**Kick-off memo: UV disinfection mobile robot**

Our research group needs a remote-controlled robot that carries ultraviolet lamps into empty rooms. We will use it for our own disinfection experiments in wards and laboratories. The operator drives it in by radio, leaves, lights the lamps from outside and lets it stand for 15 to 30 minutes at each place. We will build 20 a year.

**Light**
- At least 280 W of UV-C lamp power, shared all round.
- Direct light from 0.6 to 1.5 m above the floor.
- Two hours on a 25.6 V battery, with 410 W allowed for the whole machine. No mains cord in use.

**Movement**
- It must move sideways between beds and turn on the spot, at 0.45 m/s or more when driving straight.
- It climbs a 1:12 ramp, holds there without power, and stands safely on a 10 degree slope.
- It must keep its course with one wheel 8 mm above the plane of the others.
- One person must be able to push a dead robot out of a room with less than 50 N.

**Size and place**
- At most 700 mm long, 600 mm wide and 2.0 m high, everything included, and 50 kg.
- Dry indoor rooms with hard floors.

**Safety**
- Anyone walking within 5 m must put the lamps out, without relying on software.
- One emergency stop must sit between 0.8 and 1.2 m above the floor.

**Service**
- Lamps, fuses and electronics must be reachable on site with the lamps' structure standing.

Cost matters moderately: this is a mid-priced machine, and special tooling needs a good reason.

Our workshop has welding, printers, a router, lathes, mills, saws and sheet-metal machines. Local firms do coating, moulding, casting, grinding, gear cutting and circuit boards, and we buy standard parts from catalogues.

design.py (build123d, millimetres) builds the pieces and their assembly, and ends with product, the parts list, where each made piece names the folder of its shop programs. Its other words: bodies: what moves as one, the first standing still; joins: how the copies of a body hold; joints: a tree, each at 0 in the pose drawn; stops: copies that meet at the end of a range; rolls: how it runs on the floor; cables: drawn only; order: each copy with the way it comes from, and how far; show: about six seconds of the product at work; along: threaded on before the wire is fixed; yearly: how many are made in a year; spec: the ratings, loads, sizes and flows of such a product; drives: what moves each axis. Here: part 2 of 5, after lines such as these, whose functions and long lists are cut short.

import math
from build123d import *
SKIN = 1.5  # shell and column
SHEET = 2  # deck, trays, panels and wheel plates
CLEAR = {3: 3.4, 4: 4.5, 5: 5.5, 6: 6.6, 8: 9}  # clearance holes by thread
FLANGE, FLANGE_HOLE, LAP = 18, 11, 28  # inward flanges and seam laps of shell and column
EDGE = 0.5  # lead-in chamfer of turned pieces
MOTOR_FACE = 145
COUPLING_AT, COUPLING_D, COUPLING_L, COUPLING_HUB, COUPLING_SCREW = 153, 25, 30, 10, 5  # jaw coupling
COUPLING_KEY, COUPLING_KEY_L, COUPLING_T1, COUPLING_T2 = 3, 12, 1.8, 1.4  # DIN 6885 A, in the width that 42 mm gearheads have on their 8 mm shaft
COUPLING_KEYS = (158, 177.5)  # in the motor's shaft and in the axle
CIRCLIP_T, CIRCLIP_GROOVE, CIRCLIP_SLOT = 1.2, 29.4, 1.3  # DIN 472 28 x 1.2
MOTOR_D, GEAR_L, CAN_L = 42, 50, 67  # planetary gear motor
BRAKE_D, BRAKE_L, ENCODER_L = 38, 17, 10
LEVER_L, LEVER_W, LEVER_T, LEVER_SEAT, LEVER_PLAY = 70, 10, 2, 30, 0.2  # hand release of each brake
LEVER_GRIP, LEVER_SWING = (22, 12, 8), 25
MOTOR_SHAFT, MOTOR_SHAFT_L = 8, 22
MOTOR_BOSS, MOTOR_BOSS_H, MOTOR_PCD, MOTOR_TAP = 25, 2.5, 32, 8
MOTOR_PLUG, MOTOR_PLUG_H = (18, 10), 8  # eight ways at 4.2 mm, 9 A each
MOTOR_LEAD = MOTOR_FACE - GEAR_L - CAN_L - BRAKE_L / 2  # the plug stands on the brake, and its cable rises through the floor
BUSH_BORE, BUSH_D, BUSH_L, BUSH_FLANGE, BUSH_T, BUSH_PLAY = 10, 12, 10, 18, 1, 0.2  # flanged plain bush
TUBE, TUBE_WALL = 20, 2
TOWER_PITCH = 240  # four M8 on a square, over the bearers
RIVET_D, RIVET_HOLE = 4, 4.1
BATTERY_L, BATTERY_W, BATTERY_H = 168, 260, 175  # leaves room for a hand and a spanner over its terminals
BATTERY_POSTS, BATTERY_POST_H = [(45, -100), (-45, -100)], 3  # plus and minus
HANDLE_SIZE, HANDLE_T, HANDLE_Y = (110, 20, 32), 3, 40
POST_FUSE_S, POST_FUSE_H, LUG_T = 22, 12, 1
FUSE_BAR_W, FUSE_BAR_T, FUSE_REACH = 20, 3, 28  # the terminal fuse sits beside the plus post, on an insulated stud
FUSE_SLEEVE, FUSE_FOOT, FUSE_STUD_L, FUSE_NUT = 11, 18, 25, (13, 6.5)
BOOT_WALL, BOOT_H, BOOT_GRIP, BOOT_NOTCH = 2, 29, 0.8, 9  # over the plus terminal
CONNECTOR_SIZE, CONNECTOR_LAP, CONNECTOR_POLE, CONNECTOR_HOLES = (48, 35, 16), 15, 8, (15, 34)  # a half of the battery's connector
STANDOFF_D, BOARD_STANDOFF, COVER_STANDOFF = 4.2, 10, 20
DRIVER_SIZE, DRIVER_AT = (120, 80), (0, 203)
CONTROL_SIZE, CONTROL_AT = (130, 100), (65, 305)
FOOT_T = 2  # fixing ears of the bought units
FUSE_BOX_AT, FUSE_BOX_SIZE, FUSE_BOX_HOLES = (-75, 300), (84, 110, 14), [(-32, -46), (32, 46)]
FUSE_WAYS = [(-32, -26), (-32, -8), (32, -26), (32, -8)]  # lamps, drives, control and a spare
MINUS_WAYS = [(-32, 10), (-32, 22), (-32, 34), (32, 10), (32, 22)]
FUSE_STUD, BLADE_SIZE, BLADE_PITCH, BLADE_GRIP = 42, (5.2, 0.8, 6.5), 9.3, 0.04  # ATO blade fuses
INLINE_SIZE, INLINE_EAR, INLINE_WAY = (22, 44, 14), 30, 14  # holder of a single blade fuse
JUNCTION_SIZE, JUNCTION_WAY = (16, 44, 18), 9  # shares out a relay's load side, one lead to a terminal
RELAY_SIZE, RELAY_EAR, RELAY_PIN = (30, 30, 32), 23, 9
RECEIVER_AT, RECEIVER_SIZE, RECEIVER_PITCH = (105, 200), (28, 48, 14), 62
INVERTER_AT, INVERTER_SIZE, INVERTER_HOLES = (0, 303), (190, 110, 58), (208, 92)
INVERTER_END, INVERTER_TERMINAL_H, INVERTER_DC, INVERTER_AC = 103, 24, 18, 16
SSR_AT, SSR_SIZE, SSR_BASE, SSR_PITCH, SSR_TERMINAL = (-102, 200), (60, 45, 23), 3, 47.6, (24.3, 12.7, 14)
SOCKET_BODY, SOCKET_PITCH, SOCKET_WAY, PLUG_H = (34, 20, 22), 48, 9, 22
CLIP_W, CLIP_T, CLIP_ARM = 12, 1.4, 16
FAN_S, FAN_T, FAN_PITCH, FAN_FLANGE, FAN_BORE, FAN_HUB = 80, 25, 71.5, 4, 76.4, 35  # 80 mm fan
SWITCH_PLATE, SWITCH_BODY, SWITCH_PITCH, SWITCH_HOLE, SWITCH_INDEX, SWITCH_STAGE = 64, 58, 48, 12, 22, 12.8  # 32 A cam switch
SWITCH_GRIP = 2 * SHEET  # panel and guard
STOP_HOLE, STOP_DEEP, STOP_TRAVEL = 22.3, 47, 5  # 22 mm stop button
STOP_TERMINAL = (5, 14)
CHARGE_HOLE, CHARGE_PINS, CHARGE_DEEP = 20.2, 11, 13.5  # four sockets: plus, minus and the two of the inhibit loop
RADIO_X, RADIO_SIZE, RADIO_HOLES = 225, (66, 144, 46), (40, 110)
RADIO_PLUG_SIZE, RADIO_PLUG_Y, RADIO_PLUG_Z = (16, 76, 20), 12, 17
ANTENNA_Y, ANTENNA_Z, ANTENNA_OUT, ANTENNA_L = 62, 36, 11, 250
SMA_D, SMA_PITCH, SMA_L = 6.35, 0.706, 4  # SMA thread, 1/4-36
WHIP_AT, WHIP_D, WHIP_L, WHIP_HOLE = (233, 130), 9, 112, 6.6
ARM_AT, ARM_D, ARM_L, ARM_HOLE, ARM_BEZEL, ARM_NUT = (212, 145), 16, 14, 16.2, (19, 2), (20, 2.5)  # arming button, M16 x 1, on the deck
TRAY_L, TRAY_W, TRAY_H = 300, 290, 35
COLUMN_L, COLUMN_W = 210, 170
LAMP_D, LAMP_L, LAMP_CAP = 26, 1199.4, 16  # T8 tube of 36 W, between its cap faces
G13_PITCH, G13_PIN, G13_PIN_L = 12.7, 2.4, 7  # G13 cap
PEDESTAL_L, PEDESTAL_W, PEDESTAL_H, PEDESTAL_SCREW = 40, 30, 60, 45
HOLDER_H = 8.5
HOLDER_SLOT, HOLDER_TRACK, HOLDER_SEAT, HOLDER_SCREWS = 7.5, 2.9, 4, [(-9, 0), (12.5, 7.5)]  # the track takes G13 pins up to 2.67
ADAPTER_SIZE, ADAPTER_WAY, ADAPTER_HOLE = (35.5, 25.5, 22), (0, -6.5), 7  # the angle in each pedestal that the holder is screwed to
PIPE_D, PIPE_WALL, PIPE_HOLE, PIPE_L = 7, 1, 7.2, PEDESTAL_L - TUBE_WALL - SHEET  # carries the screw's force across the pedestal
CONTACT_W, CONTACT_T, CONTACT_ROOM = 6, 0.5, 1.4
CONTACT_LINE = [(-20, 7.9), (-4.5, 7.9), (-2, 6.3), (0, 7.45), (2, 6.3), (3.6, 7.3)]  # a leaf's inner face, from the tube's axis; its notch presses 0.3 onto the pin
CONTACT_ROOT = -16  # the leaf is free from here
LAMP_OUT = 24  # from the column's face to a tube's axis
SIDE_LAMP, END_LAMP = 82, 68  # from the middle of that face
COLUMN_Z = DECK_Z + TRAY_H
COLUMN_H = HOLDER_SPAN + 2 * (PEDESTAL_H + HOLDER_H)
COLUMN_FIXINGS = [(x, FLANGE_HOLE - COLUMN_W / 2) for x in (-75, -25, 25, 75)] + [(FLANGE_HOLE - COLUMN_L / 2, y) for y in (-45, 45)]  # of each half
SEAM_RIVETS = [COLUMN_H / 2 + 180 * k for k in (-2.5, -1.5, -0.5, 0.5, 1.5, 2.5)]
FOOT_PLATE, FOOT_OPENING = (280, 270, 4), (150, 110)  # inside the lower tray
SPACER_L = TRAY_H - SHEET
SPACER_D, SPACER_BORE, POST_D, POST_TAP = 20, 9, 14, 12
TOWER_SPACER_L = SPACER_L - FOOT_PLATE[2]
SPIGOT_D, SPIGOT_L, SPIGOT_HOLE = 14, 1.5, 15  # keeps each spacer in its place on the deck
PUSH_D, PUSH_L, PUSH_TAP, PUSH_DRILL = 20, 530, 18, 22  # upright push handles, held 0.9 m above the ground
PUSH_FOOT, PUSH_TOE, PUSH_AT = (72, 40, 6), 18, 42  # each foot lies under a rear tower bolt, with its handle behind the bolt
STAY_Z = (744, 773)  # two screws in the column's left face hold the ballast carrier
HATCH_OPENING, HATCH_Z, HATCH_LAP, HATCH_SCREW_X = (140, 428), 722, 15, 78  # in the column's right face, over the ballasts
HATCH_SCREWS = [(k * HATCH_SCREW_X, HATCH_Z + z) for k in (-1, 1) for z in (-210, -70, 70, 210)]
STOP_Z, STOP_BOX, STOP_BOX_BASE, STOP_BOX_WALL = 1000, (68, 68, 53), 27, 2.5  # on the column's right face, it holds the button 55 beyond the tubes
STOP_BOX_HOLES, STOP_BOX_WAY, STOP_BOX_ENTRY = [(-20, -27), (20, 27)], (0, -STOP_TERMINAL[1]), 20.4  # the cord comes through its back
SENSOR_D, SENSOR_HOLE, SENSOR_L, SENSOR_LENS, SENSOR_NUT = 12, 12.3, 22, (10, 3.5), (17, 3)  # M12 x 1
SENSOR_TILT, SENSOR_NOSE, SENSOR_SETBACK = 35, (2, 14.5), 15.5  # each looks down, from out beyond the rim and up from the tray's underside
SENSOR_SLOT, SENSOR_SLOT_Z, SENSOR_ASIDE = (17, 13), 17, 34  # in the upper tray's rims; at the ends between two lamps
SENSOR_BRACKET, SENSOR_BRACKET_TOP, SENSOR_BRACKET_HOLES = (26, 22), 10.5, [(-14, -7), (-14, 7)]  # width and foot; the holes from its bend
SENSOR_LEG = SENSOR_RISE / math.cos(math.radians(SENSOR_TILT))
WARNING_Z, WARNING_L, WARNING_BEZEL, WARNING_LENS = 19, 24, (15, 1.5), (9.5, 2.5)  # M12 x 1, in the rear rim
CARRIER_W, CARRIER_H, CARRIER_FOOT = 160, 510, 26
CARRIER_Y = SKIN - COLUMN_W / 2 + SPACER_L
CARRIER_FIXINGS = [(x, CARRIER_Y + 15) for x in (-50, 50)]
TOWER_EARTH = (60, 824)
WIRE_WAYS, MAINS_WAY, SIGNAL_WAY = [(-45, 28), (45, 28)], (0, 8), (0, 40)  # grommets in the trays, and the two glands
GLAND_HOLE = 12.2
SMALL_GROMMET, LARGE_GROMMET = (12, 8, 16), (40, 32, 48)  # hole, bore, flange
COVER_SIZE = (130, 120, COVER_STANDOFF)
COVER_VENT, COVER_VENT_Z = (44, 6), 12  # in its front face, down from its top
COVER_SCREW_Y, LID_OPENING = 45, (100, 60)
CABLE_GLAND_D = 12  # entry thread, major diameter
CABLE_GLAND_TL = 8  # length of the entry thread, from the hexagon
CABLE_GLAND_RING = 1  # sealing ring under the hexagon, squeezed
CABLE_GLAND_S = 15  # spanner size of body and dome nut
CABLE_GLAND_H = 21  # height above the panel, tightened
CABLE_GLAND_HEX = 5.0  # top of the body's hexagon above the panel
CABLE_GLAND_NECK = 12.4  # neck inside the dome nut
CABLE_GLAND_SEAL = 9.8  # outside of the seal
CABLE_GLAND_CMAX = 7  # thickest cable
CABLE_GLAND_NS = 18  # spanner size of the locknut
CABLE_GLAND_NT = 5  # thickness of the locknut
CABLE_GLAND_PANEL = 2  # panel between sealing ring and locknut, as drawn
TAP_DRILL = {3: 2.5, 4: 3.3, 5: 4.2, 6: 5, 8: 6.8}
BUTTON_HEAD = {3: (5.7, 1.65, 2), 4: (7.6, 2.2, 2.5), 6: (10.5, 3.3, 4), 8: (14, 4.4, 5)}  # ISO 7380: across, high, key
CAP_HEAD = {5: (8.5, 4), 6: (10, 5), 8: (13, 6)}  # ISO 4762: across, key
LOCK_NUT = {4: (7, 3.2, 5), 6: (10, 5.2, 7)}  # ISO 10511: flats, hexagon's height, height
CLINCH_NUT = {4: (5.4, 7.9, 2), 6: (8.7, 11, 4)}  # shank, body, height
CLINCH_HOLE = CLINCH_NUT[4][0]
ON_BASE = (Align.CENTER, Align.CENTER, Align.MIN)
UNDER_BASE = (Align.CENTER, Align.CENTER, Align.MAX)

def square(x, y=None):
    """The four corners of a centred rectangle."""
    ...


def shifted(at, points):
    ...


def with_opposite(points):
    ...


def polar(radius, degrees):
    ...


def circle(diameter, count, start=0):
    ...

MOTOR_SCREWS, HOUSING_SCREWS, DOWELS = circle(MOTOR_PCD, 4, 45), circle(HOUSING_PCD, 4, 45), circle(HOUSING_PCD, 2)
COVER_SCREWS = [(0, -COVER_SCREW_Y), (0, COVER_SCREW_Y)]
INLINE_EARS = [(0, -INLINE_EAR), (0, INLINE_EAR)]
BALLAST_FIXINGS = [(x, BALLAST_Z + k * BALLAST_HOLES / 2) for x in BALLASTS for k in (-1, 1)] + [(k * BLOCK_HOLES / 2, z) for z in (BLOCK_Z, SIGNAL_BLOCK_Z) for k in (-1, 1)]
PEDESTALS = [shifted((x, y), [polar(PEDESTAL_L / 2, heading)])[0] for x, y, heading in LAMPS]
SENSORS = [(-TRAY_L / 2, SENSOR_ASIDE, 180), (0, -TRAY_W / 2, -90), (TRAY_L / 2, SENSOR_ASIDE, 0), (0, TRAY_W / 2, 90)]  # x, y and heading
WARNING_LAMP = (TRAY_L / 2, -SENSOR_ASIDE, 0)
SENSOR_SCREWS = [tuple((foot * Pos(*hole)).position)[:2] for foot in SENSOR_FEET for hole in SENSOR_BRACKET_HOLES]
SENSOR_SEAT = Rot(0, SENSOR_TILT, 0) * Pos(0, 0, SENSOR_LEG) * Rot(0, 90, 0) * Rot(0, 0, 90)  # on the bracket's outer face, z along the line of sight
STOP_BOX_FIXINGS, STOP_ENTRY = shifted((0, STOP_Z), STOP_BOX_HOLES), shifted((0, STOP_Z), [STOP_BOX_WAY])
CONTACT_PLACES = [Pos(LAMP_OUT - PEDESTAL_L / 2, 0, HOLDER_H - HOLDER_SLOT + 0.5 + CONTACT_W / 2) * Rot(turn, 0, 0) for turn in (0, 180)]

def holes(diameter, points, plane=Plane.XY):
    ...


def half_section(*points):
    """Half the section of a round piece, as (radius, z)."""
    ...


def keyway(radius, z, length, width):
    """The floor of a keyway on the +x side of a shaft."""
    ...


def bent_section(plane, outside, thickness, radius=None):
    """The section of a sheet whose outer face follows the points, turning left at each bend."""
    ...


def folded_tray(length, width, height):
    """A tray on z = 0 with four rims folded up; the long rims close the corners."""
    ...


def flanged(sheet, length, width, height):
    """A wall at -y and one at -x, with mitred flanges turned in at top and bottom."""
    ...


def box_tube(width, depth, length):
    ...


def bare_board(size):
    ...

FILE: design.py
def make_driver_board():
    return bare_board(DRIVER_SIZE)


def make_control_board():
    return bare_board(CONTROL_SIZE)


# Tower


def tower_tray(*patterns):
    """The column stands against z = 0; the lamp wires cross the hollow between the rims."""
    with BuildPart() as tray:
        add(folded_tray(TRAY_L, TRAY_W, TRAY_H))
        for diameter, points in ((CLEAR[4] + 0.5, with_opposite(COLUMN_FIXINGS)), (SMALL_GROMMET[0], PEDESTALS), (LARGE_GROMMET[0], WIRE_WAYS), *patterns):
            extrude(holes(diameter, points), SHEET, mode=Mode.SUBTRACT)
    return tray.part


def make_lower_tray():
    return tower_tray((CLEAR[8] + 1, square(TOWER_PITCH)), (CLEAR[4] + 0.5, CARRIER_FIXINGS), (GLAND_HOLE, [MAINS_WAY, SIGNAL_WAY]))


def make_foot_plate():
    """Carries the column's bending moment out to the four tower bolts"""
    length, width, thickness = FOOT_PLATE
    with BuildPart() as plate:
        with BuildSketch():
            RectangleRounded(length, width, 8)
            RectangleRounded(*FOOT_OPENING, 10, mode=Mode.SUBTRACT)
        extrude(amount=thickness)
        for diameter, points in ((CLEAR[4] + 0.5, with_opposite(COLUMN_FIXINGS)), (SMALL_GROMMET[0], PEDESTALS), (CLEAR[8] + 1, square(TOWER_PITCH))):
            extrude(holes(diameter, points), thickness, mode=Mode.SUBTRACT)
    return plate.part


def make_upper_tray():
    with BuildPart() as tray:
        add(tower_tray((CLEAR[6], square(TOWER_PITCH)), (CLEAR[4], SENSOR_SCREWS)))
        with BuildSketch(*[Plane((x, y, SENSOR_SLOT_Z), (0, 0, 1), (*polar(-1, heading), 0)) for x, y, heading in SENSORS]):
            SlotOverall(*SENSOR_SLOT)
        extrude(amount=SHEET, mode=Mode.SUBTRACT)
        extrude(holes(SENSOR_HOLE, [(WARNING_LAMP[1], WARNING_Z)], Plane.YZ.offset(WARNING_LAMP[0])), -SHEET, mode=Mode.SUBTRACT)
    return tray.part


def make_sensor_bracket():
    """Its foot lies on z = 0 behind the bend; the leg leans toward +x and tilts the sensor down"""
    width, foot = SENSOR_BRACKET
    with BuildPart() as bracket:
        extrude(bent_section(Plane.XZ, [(-foot, 0), (0, 0), polar(SENSOR_LEG + SENSOR_BRACKET_TOP, 90 - SENSOR_TILT)], SHEET), width / 2, both=True)
        extrude(holes(CLINCH_HOLE, SENSOR_BRACKET_HOLES), SHEET, mode=Mode.SUBTRACT)
        extrude(holes(SENSOR_HOLE, [(0, 0)], Plane(SENSOR_SEAT)), -SHEET, mode=Mode.SUBTRACT)
    return bracket.part


def column_half():
    """A reflector half; the holder screws at the seam pass through its end wall into the other half's lap."""
    levels = (PEDESTAL_SCREW, COLUMN_H - PEDESTAL_SCREW)
    side, end, lap = Plane.XZ.offset(COLUMN_W / 2 - SKIN), Plane.YZ.offset(-COLUMN_L / 2), Plane.YZ.offset(COLUMN_L / 2 - 2 * SKIN)
    half_l, half_w = COLUMN_L / 2, COLUMN_W / 2
    with BuildPart() as walls:
        plan = [(-half_l, half_w - SKIN), (-half_l, -half_w), (half_l - SKIN, -half_w), (half_l - SKIN, LAP - half_w)]
        extrude(bent_section(Plane.XY.offset(2 * SKIN), plan, SKIN), COLUMN_H - 4 * SKIN, dir=(0, 0, 1))
    with BuildPart() as column:
        add(flanged(walls.part, COLUMN_L, COLUMN_W, COLUMN_H))
        for plane, diameter, points in ((Plane.XY, CLINCH_HOLE, COLUMN_FIXINGS), (Plane.XY.offset(COLUMN_H - SKIN), CLINCH_HOLE, COLUMN_FIXINGS),
                                        (side, CLINCH_HOLE, [(x, z) for x in (-SIDE_LAMP, SIDE_LAMP) for z in levels]),
                                        (end, CLINCH_HOLE, [(y, z) for y in (-END_LAMP, 0) for z in levels]),
                                        (end, CLEAR[4] + 0.5, [(END_LAMP, z) for z in levels]), (lap, CLINCH_HOLE, [(-END_LAMP, z) for z in levels]),
                                        (end, RIVET_HOLE, [(END_LAMP, z) for z in SEAM_RIVETS]), (lap, RIVET_HOLE, [(-END_LAMP, z) for z in SEAM_RIVETS])):
            extrude(holes(diameter, points, plane), SKIN, mode=Mode.SUBTRACT)
    return column.part


def make_left_column():
    with BuildPart() as column:
        add(column_half())
        extrude(holes(CLEAR[6], [(0, z - COLUMN_Z) for z in STAY_Z], Plane.XZ.offset(COLUMN_W / 2 - SKIN)), SKIN, mode=Mode.SUBTRACT)
    return column.part


def make_right_column():
    """With the opening over the ballasts, and the holes for the stop button's box"""
    side = Plane.XZ.offset(COLUMN_W / 2 - SKIN)
    with BuildPart() as column:
        add(column_half())
        with BuildSketch(side):
            with Locations((0, HATCH_Z - COLUMN_Z)):
                RectangleRounded(*HATCH_OPENING, 8)
        extrude(amount=SKIN, mode=Mode.SUBTRACT)
        for diameter, points in ((CLINCH_HOLE, HATCH_SCREWS + STOP_BOX_FIXINGS), (SMALL_GROMMET[0], STOP_ENTRY)):
            extrude(holes(diameter, shifted((0, -COLUMN_Z), points), side), SKIN, mode=Mode.SUBTRACT)
    return column.part


def make_column_hatch():
    """Comes off once the two tubes beside it are out"""
    with BuildPart() as hatch:
        with BuildSketch():
            RectangleRounded(HATCH_OPENING[0] + 2 * HATCH_LAP, HATCH_OPENING[1] + 2 * HATCH_LAP, 4)
        extrude(amount=SKIN)
        extrude(holes(CLEAR[4] + 0.5, shifted((0, -HATCH_Z), HATCH_SCREWS)), SKIN, mode=Mode.SUBTRACT)
    return hatch.part


def make_ballast_carrier():
    """Stands on its foot at z = 0, with its back on y = 0."""
    with BuildPart() as carrier:
        extrude(bent_section(Plane.YZ, [(0, CARRIER_H), (0, 0), (CARRIER_FOOT, 0)], SHEET), CARRIER_W / 2, both=True)
        extrude(holes(CLINCH_HOLE, shifted((0, -CARRIER_Y), CARRIER_FIXINGS)), SHEET, mode=Mode.SUBTRACT)
        for diameter, points in ((CLINCH_HOLE, BALLAST_FIXINGS), (6, [(0, z) for z in STAY_Z]), (4, [TOWER_EARTH])):
            extrude(holes(diameter, shifted((0, -COLUMN_Z), points), Plane.XZ), -SHEET, mode=Mode.SUBTRACT)
    return carrier.part


def make_holder_pedestal():
    with BuildPart() as pedestal:
        add(box_tube(PEDESTAL_L, PEDESTAL_W, PEDESTAL_H))
        extrude(holes(CLEAR[4], [(0, PEDESTAL_SCREW)], Plane.YZ), -PEDESTAL_L, mode=Mode.SUBTRACT)
        extrude(holes(PIPE_HOLE, [(0, PEDESTAL_SCREW)], Plane.YZ), PEDESTAL_L, mode=Mode.SUBTRACT)
    return pedestal.part


def make_holder_adapter():
    """An angle that closes the pedestal's mouth, flush with its end at z = 0"""
    length, width, drop = ADAPTER_SIZE
    back = TUBE_WALL - PEDESTAL_L / 2
    with BuildPart() as adapter:
        extrude(bent_section(Plane.XZ, [(back + length, 0), (back, 0), (back, -drop)], SHEET), width / 2, both=True)
        for diameter, points in ((3, HOLDER_SCREWS), (ADAPTER_HOLE, [ADAPTER_WAY])):  # M3, and the lamp lead's way
            extrude(holes(diameter, points), -SHEET, mode=Mode.SUBTRACT)
        extrude(holes(CLEAR[4], [(0, PEDESTAL_SCREW - PEDESTAL_H)], Plane.YZ.offset(back)), SHEET, mode=Mode.SUBTRACT)
    return adapter.part


def make_holder_sleeve():
    """Clamps the adapter to the pedestal's inner wall"""
    with BuildPart() as sleeve:
        Cylinder(PIPE_D / 2, PIPE_L, align=ON_BASE)
        Hole(PIPE_D / 2 - PIPE_WALL)
    return sleeve.part


def make_tower_spacer():
    with BuildPart() as spacer:
        Cylinder(SPACER_D / 2, TOWER_SPACER_L, align=ON_BASE)
        chamfer(spacer.edges().filter_by(GeomType.CIRCLE), EDGE)
        Cylinder(SPIGOT_D / 2, SPIGOT_L, align=UNDER_BASE)
        chamfer(spacer.edges().group_by(Axis.Z)[0], EDGE)
        Hole(SPACER_BORE / 2)
    return spacer.part


def make_handle_foot():
    """Its tower bolt is the origin; the push handle stands at +x."""
    length, width, thickness = PUSH_FOOT
    with BuildPart() as foot:
        with BuildSketch():
            with Locations((length / 2 - PUSH_TOE, 0)):
                RectangleRounded(length, width, 6)
        extrude(amount=thickness)
        with Locations((0, 0), (PUSH_AT, 0)):
            Hole(CLEAR[8] / 2)
    return foot.part


def make_push_handle():
    with BuildPart() as handle:
        Cylinder(PUSH_D / 2, PUSH_L, align=ON_BASE)
        fillet(handle.edges().group_by(Axis.Z)[-1], 3)
        chamfer(handle.edges().group_by(Axis.Z)[0], EDGE)
        with Locations(Rot(180, 0, 0)):
            Hole(8 / 2, PUSH_TAP)  # M8
            Hole(TAP_DRILL[8] / 2, PUSH_DRILL)
    return handle.part


def make_spacer_post():
    with BuildPart() as post:
        Cylinder(POST_D / 2, SPACER_L, align=ON_BASE)
        chamfer(post.edges().filter_by(GeomType.CIRCLE), EDGE)
        with Locations(Pos(0, 0, SPACER_L), Rot(180, 0, 0)):
            Hole(6 / 2, POST_TAP)  # M6
        Hole(TAP_DRILL[6] / 2)
    return post.part


def make_top_lid():
    with BuildPart() as lid:
        with BuildSketch():
            RectangleRounded(TRAY_L, TRAY_W, 1)
            RectangleRounded(*LID_OPENING, 8, mode=Mode.SUBTRACT)
        extrude(amount=SHEET)
        for diameter, points in ((CLEAR[6], square(TOWER_PITCH)), (STANDOFF_D, COVER_SCREWS)):
            extrude(holes(diameter, points), SHEET, mode=Mode.SUBTRACT)
    return lid.part


def make_top_cover():
    """Drawn rims up; it is turned over about y. The column's warm air leaves by the slot."""
    with BuildPart() as cover:
        add(folded_tray(*COVER_SIZE))
        extrude(holes(CLEAR[3], COVER_SCREWS), SHEET, mode=Mode.SUBTRACT)
        with BuildSketch(Plane.YZ.offset(COVER_SIZE[0] / 2)):
            with Locations((0, COVER_VENT_Z)):
                SlotOverall(*COVER_VENT)
        extrude(amount=-SHEET, mode=Mode.SUBTRACT)
    return cover.part


# Standard parts


def make_button_screw(d, length):
    across, high, key = BUTTON_HEAD[d]
    with BuildPart() as screw:
        revolve(half_section((0, -length), (0.39 * d, -length), (d / 2, 0.12 * d - length), (d / 2, 0), (across / 2, 0), (across / 2, 0.15 * high), (0.4 * across, 0.6 * high), (0.24 * across, high), (0, high)), Axis.Z)
        with BuildSketch(Plane.XY.offset(high)):
            RegularPolygon(key / 2, 6, major_radius=False)
        extrude(amount=-0.6 * high, mode=Mode.SUBTRACT)
    return screw.part


def make_cap_screw(d, length):
    across, key = CAP_HEAD[d]
    with BuildPart() as screw:
        revolve(half_section((0, -length), (d / 2 - 0.6, -length), (d / 2, 0.6 - length), (d / 2, 0), (across / 2, 0), (across / 2, 0.9 * d), (0.45 * across, d), (0, d)), Axis.Z)
        with BuildSketch(Plane.XY.offset(d)):
            RegularPolygon(key / 2, 6, major_radius=False)
        extrude(amount=-0.55 * d, mode=Mode.SUBTRACT)
    return screw.part


def make_set_screw():
    with BuildPart() as screw:
        Cylinder(2, 6, align=UNDER_BASE)
        chamfer(screw.edges().group_by(Axis.Z)[0], 0.45)
        with BuildSketch():
            RegularPolygon(1, 6, major_radius=False)
        extrude(amount=-2.3, mode=Mode.SUBTRACT)
    return screw.part


def make_clip_screw():
    with BuildPart() as screw:
        revolve(half_section((0, -13), (0.5, -13), (2.4, -9.2), (2.4, 0), (4.55, 0), (4.55, 2.3), (3, 4), (0, 4)), Axis.Z)
    return screw.part


def make_lock_nut(d):
    flats, hexagon, high = LOCK_NUT[d]
    with BuildPart() as nut:
        with BuildSketch():
            RegularPolygon(flats / 2, 6, major_radius=False)
        extrude(amount=hexagon)
        Cylinder(0.45 * flats, high, align=ON_BASE)
        Hole(d / 2)
    return nut.part


def make_clinch_nut(d):
    shank, body, high = CLINCH_NUT[d]
    with BuildPart() as nut:
        Cylinder(body / 2, high, align=ON_BASE)
        Cylinder(shank / 2, 0.9, align=UNDER_BASE)
        Hole(d / 2)
    return nut.part


def make_ring(bore, outside, length):
    """Clinch standoffs, and bearing rings without their balls"""
    with BuildPart() as ring:
        Cylinder(outside / 2, length, align=ON_BASE)
        Hole(bore / 2)
    return ring.part


def make_pin(d, length, align=ON_BASE):
    """Dowels, threaded rods, and clinch studs without their flush heads"""
    with BuildPart() as pin:
        Cylinder(d / 2, length, align=align)
        chamfer(pin.edges().filter_by(GeomType.CIRCLE), 0.4)
    return pin.part


def make_blind_rivet(grip):
    """As set, with its mandrel left in."""
    r = RIVET_D / 2
    with BuildPart() as rivet:
        revolve(half_section((0, 0.5), (1.2, 0.5), (1.2, 1.7), (2.7, 1.4), (4.2, 0.6), (4.2, 0), (r, 0), (r, -grip), (2.6, -grip), (2.9, -grip - 1.6), (2.2, -grip - 4), (1.2, -grip - 5.6), (0, -grip - 5.6)), Axis.Z)
    return rivet.part


def make_grommet(size, panel):
    hole, bore, flange = (v / 2 for v in size)
    with BuildPart() as grommet:
        lip = hole + 0.8
        revolve(half_section((bore, 2), (flange - 1, 2), (flange, 1), (flange, 0), (hole, 0), (hole, -panel), (lip, -panel), (hole - 0.4, -panel - 2), (bore, -panel - 2)), Axis.Z)
    return grommet.part


def make_cable_clip(bore):
    r, b = (bore + CLIP_T) / 2, 1 + CLIP_T / 2
    middle, upper, end = r + CLIP_T / 2, 1.5 * CLIP_T + 0.2, CLIP_ARM + 6
    fall = math.degrees(math.asin((middle - upper - b) / (r + b)))
    knee = polar(r + b, fall)[0]
    with BuildPart() as clip:
        with BuildLine(Plane.XZ) as path:
            Line((end, CLIP_T / 2), (0, CLIP_T / 2))
            CenterArc((0, middle), r, -90, -270 - fall)
            CenterArc((knee, upper + b), b, 180 - fall, 90 + fall)
            Line((knee, upper), (end, upper))
        with BuildSketch(Plane((end, 0, CLIP_T / 2), (0, 1, 0), (-1, 0, 0))):
            Rectangle(CLIP_W, CLIP_T)
        sweep(path=path.line)
        with Locations((CLIP_ARM, 0)):
            Hole(5.3 / 2)
    return clip.part


def cable_gland_helper(s, z, h):
    with BuildPart() as hexagon:
        with Locations((0, 0, z)):
            Cylinder(0.578 * s, h, align=(Align.CENTER, Align.CENTER, Align.MIN))
        chamfer(hexagon.faces().sort_by(Axis.Z)[-1].edges(), 0.05 * s)
        with BuildSketch(Plane.XY.offset(z)):
            RegularPolygon(s / 2, 6, major_radius=False)
        extrude(amount=h, mode=Mode.INTERSECT)
    return hexagon.part

def make_cable_gland_body():
    r, top, end = CABLE_GLAND_D / 2, 0.66 * CABLE_GLAND_H, CABLE_GLAND_RING - CABLE_GLAND_TL
    with BuildPart() as body:
        add(cable_gland_helper(CABLE_GLAND_S, CABLE_GLAND_RING, CABLE_GLAND_HEX - CABLE_GLAND_RING))
        with BuildSketch(Plane.XZ):  # entry thread below, neck for the dome nut above
            Polygon((0, end), (r - 0.7, end), (r, end + 0.7), (r, CABLE_GLAND_RING + 0.5), (CABLE_GLAND_NECK / 2, CABLE_GLAND_RING + 0.5), (CABLE_GLAND_NECK / 2, top), (0, top), align=None)
        revolve(axis=Axis.Z)
        with BuildSketch(Plane.XZ):  # cable bore, and the pocket of the seal
            Polygon((0, -CABLE_GLAND_TL - 1), (CABLE_GLAND_CMAX / 2 + 0.4, -CABLE_GLAND_TL - 1), (CABLE_GLAND_CMAX / 2 + 0.4, CABLE_GLAND_HEX), (CABLE_GLAND_SEAL / 2, CABLE_GLAND_HEX), (CABLE_GLAND_SEAL / 2, top + 1), (0, top + 1), align=None)
        revolve(axis=Axis.Z, mode=Mode.SUBTRACT)
    return body.part


def make_cable_gland_seal():
    with BuildPart() as seal:
        with BuildSketch(Plane.XZ):
            Polygon((CABLE_GLAND_CMAX / 2, CABLE_GLAND_HEX), (CABLE_GLAND_SEAL / 2 - 0.05, CABLE_GLAND_HEX), (CABLE_GLAND_SEAL / 2 - 0.05, 0.7 * CABLE_GLAND_H), (CABLE_GLAND_CMAX / 2 + 0.6, 0.93 * CABLE_GLAND_H), (CABLE_GLAND_CMAX / 2, 0.93 * CABLE_GLAND_H), align=None)
        revolve(axis=Axis.Z)
        with BuildSketch():  # the sealing ring under the hexagon
            Circle(CABLE_GLAND_S / 2)
            Circle(CABLE_GLAND_D / 2 + 0.1, mode=Mode.SUBTRACT)
        extrude(amount=CABLE_GLAND_RING)
    return seal.part


def make_cable_gland_dome_nut():
    low, mouth = CABLE_GLAND_HEX + 1, CABLE_GLAND_CMAX / 2 + 0.7
    with BuildPart() as nut:
        add(cable_gland_helper(CABLE_GLAND_S, low, 0.64 * CABLE_GLAND_H - low))
        with BuildSketch(Plane.XZ):  # the rounded dome
            with BuildLine():
                Polyline((0, low), (0.48 * CABLE_GLAND_S, low), (0.48 * CABLE_GLAND_S, 0.7 * CABLE_GLAND_H))
                RadiusArc((0.48 * CABLE_GLAND_S, 0.7 * CABLE_GLAND_H), (mouth + 0.5, CABLE_GLAND_H), -0.42 * CABLE_GLAND_S)
                Polyline((mouth + 0.5, CABLE_GLAND_H), (0, CABLE_GLAND_H), (0, low))
            make_face()
        revolve(axis=Axis.Z)
        with BuildSketch(Plane.XZ):  # thread, then the cone that squeezes the seal
            Polygon((0, low - 1), (CABLE_GLAND_NECK / 2 + 0.05, low - 1), (CABLE_GLAND_NECK / 2 + 0.05, 0.67 * CABLE_GLAND_H), (CABLE_GLAND_SEAL / 2, 0.7 * CABLE_GLAND_H + 0.1), (mouth, 0.93 * CABLE_GLAND_H), (mouth, CABLE_GLAND_H + 1), (0, CABLE_GLAND_H + 1), align=None)
        revolve(axis=Axis.Z, mode=Mode.SUBTRACT)
    return nut.part


def make_cable_gland_locknut():
    with BuildPart() as nut:
        add(cable_gland_helper(CABLE_GLAND_NS, CABLE_GLAND_PANEL, CABLE_GLAND_NT), rotation=(180, 0, 0))
        Cylinder(CABLE_GLAND_D / 2 + 0.05, 4 * CABLE_GLAND_H, mode=Mode.SUBTRACT)
    return nut.part


def make_ring_terminal(d):
    """Its barrel points to +x."""
    with BuildPart() as lug:
        Cylinder(0.9 * d, LUG_T, align=ON_BASE)
        Box(2 * d, 0.8 * d, LUG_T, align=(Align.MIN, Align.CENTER, Align.MIN))
        extrude(holes(d, [(0, d / 2)], Plane.YZ.offset(1.5 * d)), 1.5 * d)
        Hole((d + 0.3) / 2)
    return lug.part


def make_key(length, width):
    with BuildPart() as key:
        with BuildSketch():
            SlotOverall(length, width)
        extrude(amount=width)
        chamfer(key.edges().filter_by(Plane.XY), 0.2)
    return key.part


def make_pivot_bush():
    """Its flange seats on z = 0."""
    bore, body, flange = BUSH_BORE / 2, BUSH_D / 2, BUSH_FLANGE / 2
    with BuildPart() as bush:
        revolve(half_section((bore, BUSH_T), (flange, BUSH_T), (flange, 0), (body, 0), (body, BUSH_T - BUSH_L + 0.8), (body - 0.4, BUSH_T - BUSH_L), (bore, BUSH_T - BUSH_L)), Axis.Z)
    return bush.part


def make_circlip():
    outer = CIRCLIP_GROOVE / 2
    with BuildPart() as ring:
        with BuildSketch():
            Circle(outer)
            with Locations((0, -0.6)):
                Circle(outer - 2.3, mode=Mode.SUBTRACT)
            with Locations((-4.7, -11.2), (4.7, -11.2)):
                Circle(2.2)
                Circle(1, mode=Mode.SUBTRACT)
            Rectangle(5.4, 2 * outer, align=(Align.CENTER, Align.MAX), mode=Mode.SUBTRACT)
        extrude(amount=CIRCLIP_T)
    return ring.part


# Bought units of the drives


def make_gearbox():
    with BuildPart() as box:
        Cylinder(MOTOR_D / 2, GEAR_L, align=UNDER_BASE)
        chamfer(box.edges().filter_by(GeomType.CIRCLE), 0.4)
        with BuildSketch(Plane.XY.offset(-MOTOR_TAP - 1), Plane.XY.offset(2 - GEAR_L)):
            Circle(MOTOR_D / 2)
            Circle(MOTOR_D / 2 - 0.4, mode=Mode.SUBTRACT)
        extrude(amount=0.5, mode=Mode.SUBTRACT)  # joints of front cover, ring gear and motor flange
        Cylinder(MOTOR_BOSS / 2, MOTOR_BOSS_H, align=ON_BASE)
        extrude(holes(4, MOTOR_SCREWS), -MOTOR_TAP, mode=Mode.SUBTRACT)
        Cylinder(MOTOR_SHAFT / 2 + 0.1, 2 * MOTOR_TAP, mode=Mode.SUBTRACT)
    return box.part


def make_motor():
    with BuildPart() as motor:
        with Locations((0, 0, -GEAR_L)):
            Cylinder(MOTOR_D / 2 - 0.1, CAN_L, align=UNDER_BASE)
        fillet(motor.edges().group_by(Axis.Z)[0], 1.2)
    return motor.part


def make_motor_brake():
    """Springs apply it, and current or its lever lifts it. The plug on it serves motor, brake and encoder."""
    with BuildPart() as brake:
        with Locations((0, 0, -GEAR_L - CAN_L)):
            Cylinder(BRAKE_D / 2, BRAKE_L, align=UNDER_BASE)
        with Locations((0, 0, MOTOR_LEAD - MOTOR_FACE)):
            Box(MOTOR_PLUG[0], BRAKE_D / 2 + MOTOR_PLUG_H, MOTOR_PLUG[1], align=(Align.CENTER, Align.MIN, Align.CENTER))
        with BuildSketch(Plane.XY.offset(-GEAR_L - CAN_L)):
            Circle(BRAKE_D)
            Circle(LEVER_SEAT / 2, mode=Mode.SUBTRACT)
        extrude(amount=-LEVER_T - 2 * LEVER_PLAY, mode=Mode.SUBTRACT)  # the lever's seat
    return brake.part


def make_brake_lever():
    """Pushed down, its ball ramp lifts the brake and a detent keeps it there; ramp and detent lie inside the brake"""
    middle = -GEAR_L - CAN_L - LEVER_PLAY - LEVER_T / 2
    with BuildPart() as lever:
        with BuildSketch(Plane.XY.offset(middle)):
            Circle(BRAKE_D / 2)
            Rectangle(LEVER_L - LEVER_GRIP[0] / 2, LEVER_W, align=(Align.MIN, Align.CENTER))
            Circle((LEVER_SEAT + LEVER_PLAY) / 2, mode=Mode.SUBTRACT)
        extrude(amount=LEVER_T / 2, both=True)
        with BuildSketch(Plane.XY.offset(middle)):
            with Locations((LEVER_L - LEVER_GRIP[0] / 2, 0)):
                SlotOverall(*LEVER_GRIP[:2])
        extrude(amount=LEVER_GRIP[2] / 2, both=True)
    return lever.part


def make_motor_encoder():
    with BuildPart() as encoder:
        with Locations((0, 0, -GEAR_L - CAN_L - BRAKE_L)):
            Cylinder(BRAKE_D / 2 - 1, ENCODER_L, align=UNDER_BASE)
        fillet(encoder.edges().group_by(Axis.Z)[0], 1.2)
    return encoder.part


def make_motor_shaft():
    with BuildPart() as shaft:
        with Locations((0, 0, -MOTOR_TAP)):
            Cylinder(MOTOR_SHAFT / 2, MOTOR_SHAFT_L + MOTOR_TAP, align=ON_BASE)
        chamfer(shaft.edges().group_by(Axis.Z)[-1], 0.4)
        extrude(keyway(MOTOR_SHAFT / 2 - COUPLING_T1, COUPLING_KEYS[0] - MOTOR_FACE, COUPLING_KEY_L, COUPLING_KEY), COUPLING_KEY, mode=Mode.SUBTRACT)
    return shaft.part


def jaws(plane, *headings):
    """Sectors of 60 degrees round the coupling's bore."""
    with BuildSketch(plane) as sectors:
        for heading in headings:
            Polygon((0, 0), polar(COUPLING_D, heading - 30), polar(COUPLING_D, heading + 30), align=None)
        Circle(COUPLING_D / 2, mode=Mode.INTERSECT)
        Circle(MOTOR_SHAFT / 2 + 2.5, mode=Mode.SUBTRACT)
    return sectors.sketch


def make_coupling_hub():
    with BuildPart() as hub:
        Cylinder(COUPLING_D / 2, COUPLING_HUB, align=ON_BASE)
        extrude(jaws(Plane.XY.offset(COUPLING_HUB), 45, 225), COUPLING_L - 2 * COUPLING_HUB - 1)
        Hole(MOTOR_SHAFT / 2)
        Box(MOTOR_SHAFT / 2 + COUPLING_T2, COUPLING_KEY, COUPLING_HUB, align=(Align.MIN, Align.CENTER, Align.MIN), mode=Mode.SUBTRACT)  # keyway
        extrude(holes(4, [(0, COUPLING_SCREW)], Plane.YZ), COUPLING_D, mode=Mode.SUBTRACT)
    return hub.part


def make_coupling_spider():
    with BuildPart() as spider:
        Cylinder(COUPLING_D / 2 - 0.2, COUPLING_L - 2 * COUPLING_HUB, align=ON_BASE)
        extrude(jaws(Plane.XY, 45, 135, 225, 315), COUPLING_L, mode=Mode.SUBTRACT)
        Hole(MOTOR_SHAFT / 2 + 1.6)
    return spider.part




def eared_case(size, ears):
    """A case on z = 0 with a fixing ear under each screw."""
    with BuildPart() as case:
        with BuildSketch():
            RectangleRounded(size[0], size[1], 2)
        extrude(amount=size[2])
        chamfer(case.edges().group_by(Axis.Z)[-1], 0.8)
        with BuildSketch():
            SlotCenterPoint((0, 0), ears[0], 12)
        extrude(amount=FOOT_T)
        with Locations(*ears):
            Hole(CLEAR[4] / 2)
    return case.part


def battery_post_blank():
    """Its square foot is moulded into the battery's lid."""
    with BuildPart() as post:
        with Locations((0, 0, -12)):
            Cylinder(9, 12 + BATTERY_POST_H, align=ON_BASE)
            Box(20, 20, 3, align=ON_BASE)
    return post.part


def make_battery():
    with BuildPart() as battery:
        with BuildSketch():
            RectangleRounded(BATTERY_L, BATTERY_W, 6)
        extrude(amount=BATTERY_H)
        chamfer(battery.edges().group_by(Axis.Z)[-1], 2)
        with BuildSketch(Plane.XY.offset(BATTERY_H - 25)):
            Rectangle(BATTERY_L + 2, BATTERY_W + 2)
            RectangleRounded(BATTERY_L - 2, BATTERY_W - 2, 5, mode=Mode.SUBTRACT)
        extrude(amount=1.5, mode=Mode.SUBTRACT)  # seam of the lid
        with Locations(*[(x, y, BATTERY_H) for x, y in BATTERY_POSTS]):
            add(battery_post_blank(), mode=Mode.SUBTRACT)
        span, width, high = HANDLE_SIZE
        for y in (-HANDLE_Y, HANDLE_Y):  # carrying handles
            arch = [(span / 2, 0), (span / 2, high), (-span / 2, high), (-span / 2, 0)]
            extrude(bent_section(Plane((0, y, BATTERY_H), (1, 0, 0), (0, -1, 0)), arch, HANDLE_T, 10), width / 2, both=True)
    return battery.part


def make_battery_post():
    with BuildPart() as post:
        add(battery_post_blank())
        with Locations((0, 0, BATTERY_POST_H)):
            Hole(8 / 2, 14)
    return post.part


def make_fuse_bar():
    """Lies on the plus post, which is the origin, and carries the fuse's lower face."""
    with BuildPart() as bar:
        with BuildSketch():
            with Locations((-FUSE_REACH / 2, 0)):
                SlotCenterToCenter(FUSE_REACH, FUSE_BAR_W)
        extrude(amount=FUSE_BAR_T)
        for diameter, x in ((CLEAR[8], 0), (FUSE_SLEEVE, -FUSE_REACH)):
            extrude(holes(diameter, [(x, 0)]), FUSE_BAR_T, mode=Mode.SUBTRACT)
    return bar.part


def make_fuse_stud():
    """Its head is moulded into the insulator, under the bar's underside at z = 0."""
    with BuildPart() as stud:
        with BuildSketch(Plane.XY.offset(-2.2)):
            RegularPolygon(FUSE_NUT[0] / 2, 6, major_radius=False)
        extrude(amount=1.2)
        with Locations((0, 0, -1)):
            Cylinder(8 / 2, FUSE_STUD_L + 1, align=ON_BASE)
    return stud.part


def make_fuse_insulator():
    """Keeps the stud from the bar and from the fuse's lower face, so that the only way from post to lug is through the fuse."""
    with BuildPart() as insulator:
        Cylinder(FUSE_FOOT / 2, BATTERY_POST_H, align=UNDER_BASE)
        Cylinder(FUSE_SLEEVE / 2, FUSE_BAR_T + POST_FUSE_H - 1, align=ON_BASE)
        add(make_fuse_stud(), mode=Mode.SUBTRACT)
    return insulator.part


def make_main_fuse():
    with BuildPart() as fuse:
        with BuildSketch():
            RectangleRounded(POST_FUSE_S, POST_FUSE_S, 2)
        extrude(amount=POST_FUSE_H)
        Hole(FUSE_SLEEVE / 2 + 0.2)
    return fuse.part


def make_terminal_boot():
    """Grips the terminal fuse and covers the post beside it, at +y; the lug leaves by the notch at +x."""
    inside = POST_FUSE_S - BOOT_GRIP
    with BuildPart() as boot:
        with BuildSketch():
            with Locations((0, FUSE_REACH / 2)):
                RectangleRounded(inside + 2 * BOOT_WALL, inside + FUSE_REACH + 2 * BOOT_WALL, 2 + BOOT_WALL)
        extrude(amount=BOOT_H)
        fillet(boot.edges().group_by(Axis.Z)[-1], BOOT_WALL)
        with BuildSketch():
            with Locations((0, FUSE_REACH / 2)):
                RectangleRounded(inside, inside + FUSE_REACH, 2)
            Rectangle(inside, BOOT_NOTCH, align=(Align.MIN, Align.CENTER))
        extrude(amount=BOOT_H - BOOT_WALL, mode=Mode.SUBTRACT)
        with Locations((0, inside / 2, FUSE_BAR_T)):  # a wall between fuse and post
            Box(inside, BOOT_WALL, BOOT_H - BOOT_WALL - FUSE_BAR_T, align=(Align.CENTER, Align.MIN, Align.MIN))
    return boot.part


def make_connector_half():
    """Socket and plug are alike. The nose lies across x = 0 and the two leads leave at +x."""
    length, width, high = CONNECTOR_SIZE
    back = length - CONNECTOR_LAP / 2
    with BuildPart() as half:
        with Locations((back, 0)):
            Box(length, width, high, align=(Align.MAX, Align.CENTER, Align.CENTER))
        chamfer(half.edges().filter_by(Axis.X), 1.5)
        Box(CONNECTOR_LAP, width, high, align=ON_BASE, mode=Mode.SUBTRACT)  # the other half's nose
        with Locations(*[(x, 0) for x in CONNECTOR_HOLES]):
            Hole(CLEAR[4] / 2)
    return half.part


def make_fuse_box():
    width, length, high = FUSE_BOX_SIZE
    with BuildPart() as box:
        with BuildSketch():
            RectangleRounded(width, length, 5)
        extrude(amount=high)
        with Locations(*[(x, y, FOOT_T) for x, y in FUSE_BOX_HOLES]):
            Cylinder(6, high, align=ON_BASE, mode=Mode.SUBTRACT)
            Hole(CLEAR[4] / 2)
        with Locations(*[(x / 2.5, y, high) for x, y in FUSE_WAYS]):
            with GridLocations(BLADE_PITCH, 0, 2, 1):
                Box(BLADE_SIZE[0], BLADE_SIZE[1] - BLADE_GRIP, BLADE_SIZE[2], align=UNDER_BASE, mode=Mode.SUBTRACT)  # sprung receptacles
    return box.part


def make_fuse_box_terminals():
    top = Plane.XY.offset(FUSE_BOX_SIZE[2])
    with BuildPart() as terminals:
        extrude(holes(8, FUSE_WAYS + MINUS_WAYS, top), 4)
        with BuildSketch(top):
            with GridLocations(0, 2 * FUSE_STUD, 1, 2):
                RegularPolygon(6, 6)
        extrude(amount=8)
    return terminals.part


def make_fuse_holder():
    top = Plane.XY.offset(INLINE_SIZE[2])
    with BuildPart() as holder:
        add(eared_case(INLINE_SIZE, INLINE_EARS))
        extrude(holes(8, [(0, -INLINE_WAY), (0, INLINE_WAY)], top), 4)  # terminals
        with Locations(top):
            with GridLocations(BLADE_PITCH, 0, 2, 1):
                Box(BLADE_SIZE[0], BLADE_SIZE[1] - BLADE_GRIP, BLADE_SIZE[2], align=UNDER_BASE, mode=Mode.SUBTRACT)  # sprung receptacles
    return holder.part


def make_junction_block():
    with BuildPart() as block:
        add(eared_case(JUNCTION_SIZE, INLINE_EARS))
        with Locations((0, 0, JUNCTION_SIZE[2])):
            with GridLocations(0, JUNCTION_WAY, 1, 4):
                Cylinder(3, 2, align=UNDER_BASE, mode=Mode.SUBTRACT)  # push-in terminals on one bar
    return block.part


def make_blade_fuse():
    with BuildPart() as fuse:
        Box(19, 5, 12, align=ON_BASE)
        with GridLocations(BLADE_PITCH, 0, 2, 1):
            Box(*BLADE_SIZE, align=UNDER_BASE)
    return fuse.part


def make_power_relay():
    with BuildPart() as relay:
        add(eared_case(RELAY_SIZE, [(0, -RELAY_EAR), (0, RELAY_EAR)]))
        with Locations((0, 0, RELAY_SIZE[2])):
            with PolarLocations(RELAY_PIN, 4):
                Box(3.5, 8, 6, align=ON_BASE)  # blades in their receptacles
    return relay.part


def make_receiver():
    with BuildPart() as receiver:
        add(eared_case(RECEIVER_SIZE, [(0, -RECEIVER_PITCH / 2), (0, RECEIVER_PITCH / 2)]))
        with Locations((0, RECEIVER_SIZE[1] / 3, RECEIVER_SIZE[2])):
            Box(9, 4, 6, align=ON_BASE)  # servo plug
        with Locations((0, -RECEIVER_SIZE[1] / 3, RECEIVER_SIZE[2])):
            Cylinder(3.2, 6, align=ON_BASE)  # SMA socket
    return receiver.part


def make_inverter():
    length, width, high = INVERTER_SIZE
    with BuildPart() as inverter:
        Box(length, width, high, align=ON_BASE)
        chamfer(inverter.edges().filter_by(Axis.X).group_by(Axis.Z)[-1], 5)
        with Locations((0, 0, high)):
            with GridLocations(0, 8, 1, 11):
                Box(length - 6, 5, 5, align=UNDER_BASE, mode=Mode.SUBTRACT)  # cooling fins
        Box(INVERTER_HOLES[0] + 14, width, FOOT_T, align=ON_BASE)
        with GridLocations(2 * INVERTER_END, 0, 2, 1):
            Box(2 * INVERTER_END - length, 56, INVERTER_TERMINAL_H, align=ON_BASE)  # terminal blocks
        with Locations(*square(*INVERTER_HOLES)):
            Hole(CLEAR[4] / 2)
    return inverter.part


def make_inverter_terminals():
    ways = [(INVERTER_END, k * INVERTER_DC) for k in (-1, 1)] + [(-INVERTER_END, k * INVERTER_AC) for k in (-1, 0, 1)]
    with BuildPart() as terminals:
        extrude(holes(9, ways, Plane.XY.offset(INVERTER_TERMINAL_H)), 4)
    return terminals.part


def make_solid_state_relay():
    length, width, high = SSR_SIZE
    with BuildPart() as relay:
        with BuildSketch():
            RectangleRounded(length, width, 2)
        extrude(amount=high)
        with Locations((0, 0, SSR_BASE)):
            with GridLocations(SSR_PITCH + 4, 0, 2, 1):
                Box(14, 10, high, align=ON_BASE, mode=Mode.SUBTRACT)  # room for the screws' heads
        with Locations((0, 0, SSR_TERMINAL[2])):
            with GridLocations(SSR_PITCH + 6, 2 * SSR_TERMINAL[1], 2, 2):
                Box(17, 11, high, align=ON_BASE, mode=Mode.SUBTRACT)
        with GridLocations(SSR_PITCH, 0, 2, 1):
            Hole(CLEAR[4] / 2)
    return relay.part


def make_solid_state_relay_terminals():
    """The mains terminals 1 and 2 are at -x, the control terminals 3 and 4 at +x."""
    x, y, z = SSR_TERMINAL
    with BuildPart() as terminals:
        for end, diameter in ((-x, 9), (x, 7)):
            extrude(holes(diameter, [(end, -y), (end, y)], Plane.XY.offset(z)), 4)
    return terminals.part


def make_fan_frame():
    with BuildPart() as frame:
        with BuildSketch(Plane.XY, Plane.XY.offset(FAN_T - FAN_FLANGE)):
            RectangleRounded(FAN_S, FAN_S, 3.5)
        extrude(amount=FAN_FLANGE)
        Cylinder(FAN_S / 2 - 0.2, FAN_T, align=ON_BASE)
        Hole(FAN_BORE / 2)
        Cylinder(FAN_HUB / 2, 3, align=ON_BASE)  # the motor's base, on four struts
        with PolarLocations(0, 2):
            Box(FAN_BORE + 1, 4, 3, align=ON_BASE)
        Box(4, FAN_BORE + 1, 3, align=ON_BASE)
        with Locations(*square(FAN_PITCH)):
            Hole(4.3 / 2)
    return frame.part


def make_fan_rotor():
    low, high, tip = 3.4, FAN_T - 0.5, FAN_BORE / 2 - 1
    with BuildPart() as blade:
        for radius, lean in ((FAN_HUB / 2 - 3.5, 48), (tip - 4, 34)):
            with BuildSketch(Plane((radius, 0, (low + high) / 2), (0, *polar(1, lean)), (1, 0, 0))):
                Rectangle(0.85 * (high - low) / polar(1, lean)[1], 1.2)
        loft()
    with BuildPart() as rotor:
        with Locations((0, 0, low)):
            Cylinder(FAN_HUB / 2, high - low, align=ON_BASE)
        fillet(rotor.edges().group_by(Axis.Z)[-1], 1.4)
        with PolarLocations(0, 7):
            add(blade.part)
    return rotor.part


def make_main_switch_plate():
    """Seats in the guard at z = 0, with its four screws."""
    with BuildPart() as plate:
        with BuildSketch():
            RectangleRounded(SWITCH_PLATE, SWITCH_PLATE, 3)
        extrude(amount=6)
        fillet(plate.edges().group_by(Axis.Z)[-1], 1)
        with Locations((0, 0, 6)):
            with PolarLocations(22, 2, 30, 120):
                Box(3, 1, 0.8, mode=Mode.SUBTRACT)  # marks for on and off
        Hole(SWITCH_HOLE / 2 - 1)
        extrude(holes(CLEAR[4], square(SWITCH_PITCH)), 6, mode=Mode.SUBTRACT)
        extrude(holes(8.2, square(SWITCH_PITCH), Plane.XY.offset(FOOT_T)), 6, mode=Mode.SUBTRACT)
    return plate.part


def make_main_switch_body():
    with BuildPart() as body:
        with BuildSketch(Plane.XY.offset(-SWITCH_GRIP)):
            RectangleRounded(SWITCH_BODY, SWITCH_BODY, 4)
        extrude(amount=-SWITCH_INDEX - 2 * SWITCH_STAGE - 2)
        with Locations(*[(x, y, -SWITCH_GRIP - SWITCH_INDEX - k * SWITCH_STAGE) for x, y in square(SWITCH_BODY, SWITCH_BODY / 2) for k in (0.5, 1.5)]):
            Box(9, 11.6, SWITCH_STAGE - 2.6, mode=Mode.SUBTRACT)  # terminals
        with Locations((0, 0, -SWITCH_GRIP)):
            Hole(SWITCH_HOLE / 2 - 2, 6.5)
            with GridLocations(SWITCH_PITCH, SWITCH_PITCH, 2, 2):
                Hole(4 / 2, 12)
    return body.part


def make_main_switch_knob():
    with BuildPart() as knob:
        with Locations((0, 0, 6.2)):
            Cylinder(19, 3, align=ON_BASE)
        with BuildSketch(Plane.XY.offset(9.2)):
            SlotOverall(36, 10, rotation=30)
        extrude(amount=22, taper=3)
        fillet(knob.edges().group_by(Axis.Z)[-1], 1)
        Cylinder(SWITCH_HOLE / 2 - 2.1, 18)
    return knob.part


def make_stop_button_body():
    with BuildPart() as body:
        Cylinder(29.5 / 2, 11, align=ON_BASE)
        fillet(body.edges().group_by(Axis.Z)[-1], 1.2)
        Cylinder(22 / 2, 13, align=UNDER_BASE)
        with Locations((0, 0, 11)):
            Hole(9.15, STOP_TRAVEL + 1)
    return body.part


def make_stop_button_head():
    with BuildPart() as head:
        with Locations((0, 0, 20)):
            Cylinder(20, 19, align=ON_BASE)
        fillet(head.edges().group_by(Axis.Z)[-1], 9.5)
        fillet(head.edges().group_by(Axis.Z)[0], 1.5)
        with Locations((0, 0, 10)):
            Cylinder(9, 20, align=ON_BASE)
    return head.part


def make_stop_button_contacts():
    with BuildPart() as contacts:
        with BuildSketch(Plane.XY.offset(-13)):
            RectangleRounded(29.5, 29.5, 2)
        extrude(amount=-6)
        with Locations((0, 0, -STOP_DEEP)):
            with GridLocations(2 * STOP_TERMINAL[0], 0, 2, 1):
                Box(9.7, 38, STOP_DEEP - 19, align=ON_BASE)
            with GridLocations(2 * STOP_TERMINAL[0], 2 * STOP_TERMINAL[1], 2, 2):
                Cylinder(3.2, 2, mode=Mode.SUBTRACT)  # terminal screws
    return contacts.part


def make_stop_box_base():
    side = STOP_BOX[0]
    with BuildPart() as base:
        with BuildSketch():
            RectangleRounded(side, side, 5)
        extrude(amount=STOP_BOX_BASE)
        with BuildSketch(Plane.XY.offset(STOP_BOX_WALL)):
            RectangleRounded(side - 2 * STOP_BOX_WALL, side - 2 * STOP_BOX_WALL, 5 - STOP_BOX_WALL)
        extrude(amount=STOP_BOX_BASE, mode=Mode.SUBTRACT)
        for diameter, points in ((CLEAR[4], STOP_BOX_HOLES), (STOP_BOX_ENTRY, [STOP_BOX_WAY])):
            extrude(holes(diameter, points), STOP_BOX_WALL, mode=Mode.SUBTRACT)
    return base.part


def make_stop_box_lid():
    side, _, high = STOP_BOX
    rim = Plane.XY.offset(STOP_BOX_BASE)
    with BuildPart() as lid:
        with BuildSketch(rim):
            RectangleRounded(side, side, 5)
        extrude(amount=high - STOP_BOX_BASE)
        fillet(lid.edges().group_by(Axis.Z)[-1], 2)
        with BuildSketch(rim):
            RectangleRounded(side - 2 * STOP_BOX_WALL, side - 2 * STOP_BOX_WALL, 5 - STOP_BOX_WALL)
        extrude(amount=high - STOP_BOX_BASE - STOP_BOX_WALL, mode=Mode.SUBTRACT)
        Hole(STOP_HOLE / 2)
        extrude(holes(6, square(side - 13), Plane.XY.offset(high)), -1.5, mode=Mode.SUBTRACT)  # its four captive screws
    return lid.part


def make_panel_nut(thread, flats, high):
    with BuildPart() as nut:
        with BuildSketch():
            RegularPolygon(flats / 2, 6, major_radius=False)
            Circle(thread / 2, mode=Mode.SUBTRACT)
        extrude(amount=high)
    return nut.part


def make_charge_socket():
    """Its flange lies behind the panel, on z = 0; the contacts are sockets, deep in the insulator."""
    with BuildPart() as socket:
        revolve(half_section((0, -8.5), (10, -8.5), (10, -2.5), (12, -2.5), (12, 0), (10, 0), (10, 13), (8.5, 13), (8.5, 11), (0, 11)), Axis.Z)
        extrude(holes(2.5, circle(CHARGE_PINS, 4), Plane.XY.offset(-CHARGE_DEEP)), CHARGE_DEEP)
        extrude(holes(2.6, circle(CHARGE_PINS, 4), Plane.XY.offset(11)), -10, mode=Mode.SUBTRACT)
    return socket.part


def make_presence_sensor():
    """Its barrel ends on z = 0, under the lens."""
    lens, rise = SENSOR_LENS
    with BuildPart() as sensor:
        with BuildSketch(Plane.XZ):
            with BuildLine():
                Polyline((0, rise), (0, -SENSOR_L), (SENSOR_D / 2, -SENSOR_L), (SENSOR_D / 2, 0), (lens / 2, 0))
                TangentArc((0, rise), (lens / 2, 0), tangent=(1, 0))
            make_face()
        revolve(axis=Axis.Z)
    return sensor.part


def make_warning_lamp():
    """Its bezel seats on z = 0."""
    barrel, (bezel, rim), (lens, rise) = SENSOR_D / 2, WARNING_BEZEL, WARNING_LENS
    with BuildPart() as lamp:
        with BuildSketch(Plane.XZ):
            with BuildLine():
                Polyline((0, rim + rise), (0, -WARNING_L), (barrel, -WARNING_L), (barrel, 0), (bezel / 2, 0), (bezel / 2 - 0.5, rim), (lens / 2, rim))
                TangentArc((0, rim + rise), (lens / 2, rim), tangent=(1, 0))
            make_face()
        revolve(axis=Axis.Z)
    return lamp.part


def make_tower_socket():
    length, width, deep = SOCKET_BODY
    with BuildPart() as socket:
        with BuildSketch():
            RectangleRounded(SOCKET_PITCH + 12, width + 6, 4)
        extrude(amount=FOOT_T)
        Box(length, width, deep, align=UNDER_BASE)
        with GridLocations(SOCKET_PITCH, 0, 2, 1):
            Hole(CLEAR[4] / 2)
        with Locations((0, 0, FOOT_T)):
            Box(length - 6, width - 6, 8, align=UNDER_BASE, mode=Mode.SUBTRACT)
    return socket.part


def make_tower_plug():
    length, width, _ = SOCKET_BODY
    with BuildPart() as plug:
        with BuildSketch(Plane.XY.offset(FOOT_T)):
            RectangleRounded(length - 2, width, 3)
        extrude(amount=PLUG_H - FOOT_T)
        fillet(plug.edges().group_by(Axis.Z)[-1], 2)
        with Locations((0, 0, FOOT_T)):
            Box(length - 6, width - 6, 8, align=UNDER_BASE)
    return plug.part


def make_radio():
    depth, width, high = RADIO_SIZE
    with BuildPart() as radio:
        with BuildSketch():
            RectangleRounded(depth, width, 4)
        extrude(amount=high)
        fillet(radio.edges().group_by(Axis.Z)[-1], 2.5)
        with Locations((0, 0, high)):
            with GridLocations(0, 8, 1, 11):
                Box(depth - 26, 3, 1.5, align=UNDER_BASE, mode=Mode.SUBTRACT)  # cooling grooves
        extrude(holes(3, square(*RADIO_HOLES)), 8, mode=Mode.SUBTRACT)  # M3
        extrude(holes(SMA_D, [(-ANTENNA_Y, ANTENNA_Z), (ANTENNA_Y, ANTENNA_Z)], Plane.YZ.offset(depth / 2)), SMA_L)
    return radio.part


def make_radio_plug():
    with BuildPart() as plug:
        Box(*RADIO_PLUG_SIZE)
        chamfer(plug.edges().group_by(Axis.X)[0], 3)
    return plug.part


def make_radio_antenna():
    """Its knuckle is the origin; the SMA nut points to -x."""
    with BuildPart() as antenna:
        revolve(half_section((0, -7), (5, -7), (6.5, -5), (6.5, 22), (6, 24), (6, 70), (3.5, ANTENNA_L - 2), (2, ANTENNA_L), (0, ANTENNA_L)), Axis.Z)
        extrude(holes(10, [(0, 0)], Plane.YZ), -ANTENNA_OUT)
        extrude(holes(SMA_D, [(0, 0)], Plane.YZ.offset(-ANTENNA_OUT)), SMA_L, mode=Mode.SUBTRACT)
    return antenna.part


def make_arming_button():
    """Its bezel seats on z = 0; the piezo element under its face has no stroke."""
    barrel, (bezel, rise) = ARM_D / 2, ARM_BEZEL
    with BuildPart() as button:
        revolve(half_section((0, -ARM_L), (barrel, -ARM_L), (barrel, 0), (bezel / 2, 0), (bezel / 2, rise - 0.5), (bezel / 2 - 0.5, rise), (0, rise)), Axis.Z)
    return button.part


def make_whip_antenna():
    r = WHIP_D / 2
    with BuildPart() as whip:
        revolve(half_section((0, -12), (3, -12), (3, 0), (r + 0.5, 0), (r + 0.5, 25), (r - 0.5, 27), (r - 0.5, WHIP_L - 1), (r - 1.5, WHIP_L), (0, WHIP_L)), Axis.Z)
    return whip.part


# Bought units of the tower


def make_lamp_tube():
    length = LAMP_L - 2 * LAMP_CAP
    with BuildPart() as tube:
        Cylinder(LAMP_D / 2, length)
        Cylinder(LAMP_D / 2 - 0.8, length - 4, mode=Mode.SUBTRACT)
    return tube.part


def make_lamp_cap():
    """Its face lies on z = 0, with the two pins below it."""
    with BuildPart() as cap:
        Cylinder(LAMP_D / 2, LAMP_CAP, align=ON_BASE)
        chamfer(cap.edges().group_by(Axis.Z)[0], 1.5)
        extrude(holes(G13_PIN, circle(G13_PITCH, 2, 90)), -G13_PIN_L)
    return cap.part


def make_holder_contact():
    """One of a holder's two bronze leaves, about the tube's axis; a pin clicks into its notch."""
    with BuildPart() as contact:
        with BuildSketch():
            Polygon(*CONTACT_LINE, *shifted((0, CONTACT_T), CONTACT_LINE[::-1]), align=None)
        extrude(amount=CONTACT_W / 2, both=True)
    return contact.part


def make_lamp_holder():
    """A flat-backed G13 holder; the pins slide in from +x and turn into the contacts."""
    axis, top = (LAMP_OUT - PEDESTAL_L / 2, 0), Plane.XY.offset(HOLDER_H)
    leaf, tip = CONTACT_LINE[0][1], CONTACT_LINE[-1][0] + 1
    with BuildPart() as holder:
        with BuildSketch():
            RectangleRounded(PEDESTAL_L, PEDESTAL_W, 2)
        extrude(amount=HOLDER_H)
        chamfer(holder.edges().group_by(Axis.Z)[-1], 0.8)
        with BuildSketch(top):
            with Locations(axis):
                Circle((G13_PITCH + HOLDER_TRACK) / 2)
                Circle((G13_PITCH - HOLDER_TRACK) / 2, mode=Mode.SUBTRACT)
            with Locations((axis[0] - G13_PITCH / 2, 0)):
                Rectangle(PEDESTAL_L, HOLDER_TRACK, align=(Align.MIN, Align.CENTER))
        extrude(amount=-HOLDER_SLOT, mode=Mode.SUBTRACT)
        for place in CONTACT_PLACES:
            with BuildSketch(Plane(place)):  # room for the leaf to spring
                with Locations((CONTACT_ROOT, G13_PITCH / 2 - 0.3)):
                    Rectangle(tip - CONTACT_ROOT, leaf + CONTACT_T + CONTACT_ROOM - G13_PITCH / 2 + 0.3, align=Align.MIN)
            extrude(amount=CONTACT_W / 2 + 0.2, both=True, mode=Mode.SUBTRACT)
            with Locations(place):
                add(make_holder_contact(), mode=Mode.SUBTRACT)
        extrude(holes(CLEAR[3], HOLDER_SCREWS), HOLDER_H, mode=Mode.SUBTRACT)
        extrude(holes(BUTTON_HEAD[3][0] + 0.4, HOLDER_SCREWS, Plane.XY.offset(HOLDER_SEAT)), HOLDER_H, mode=Mode.SUBTRACT)
    return holder.part
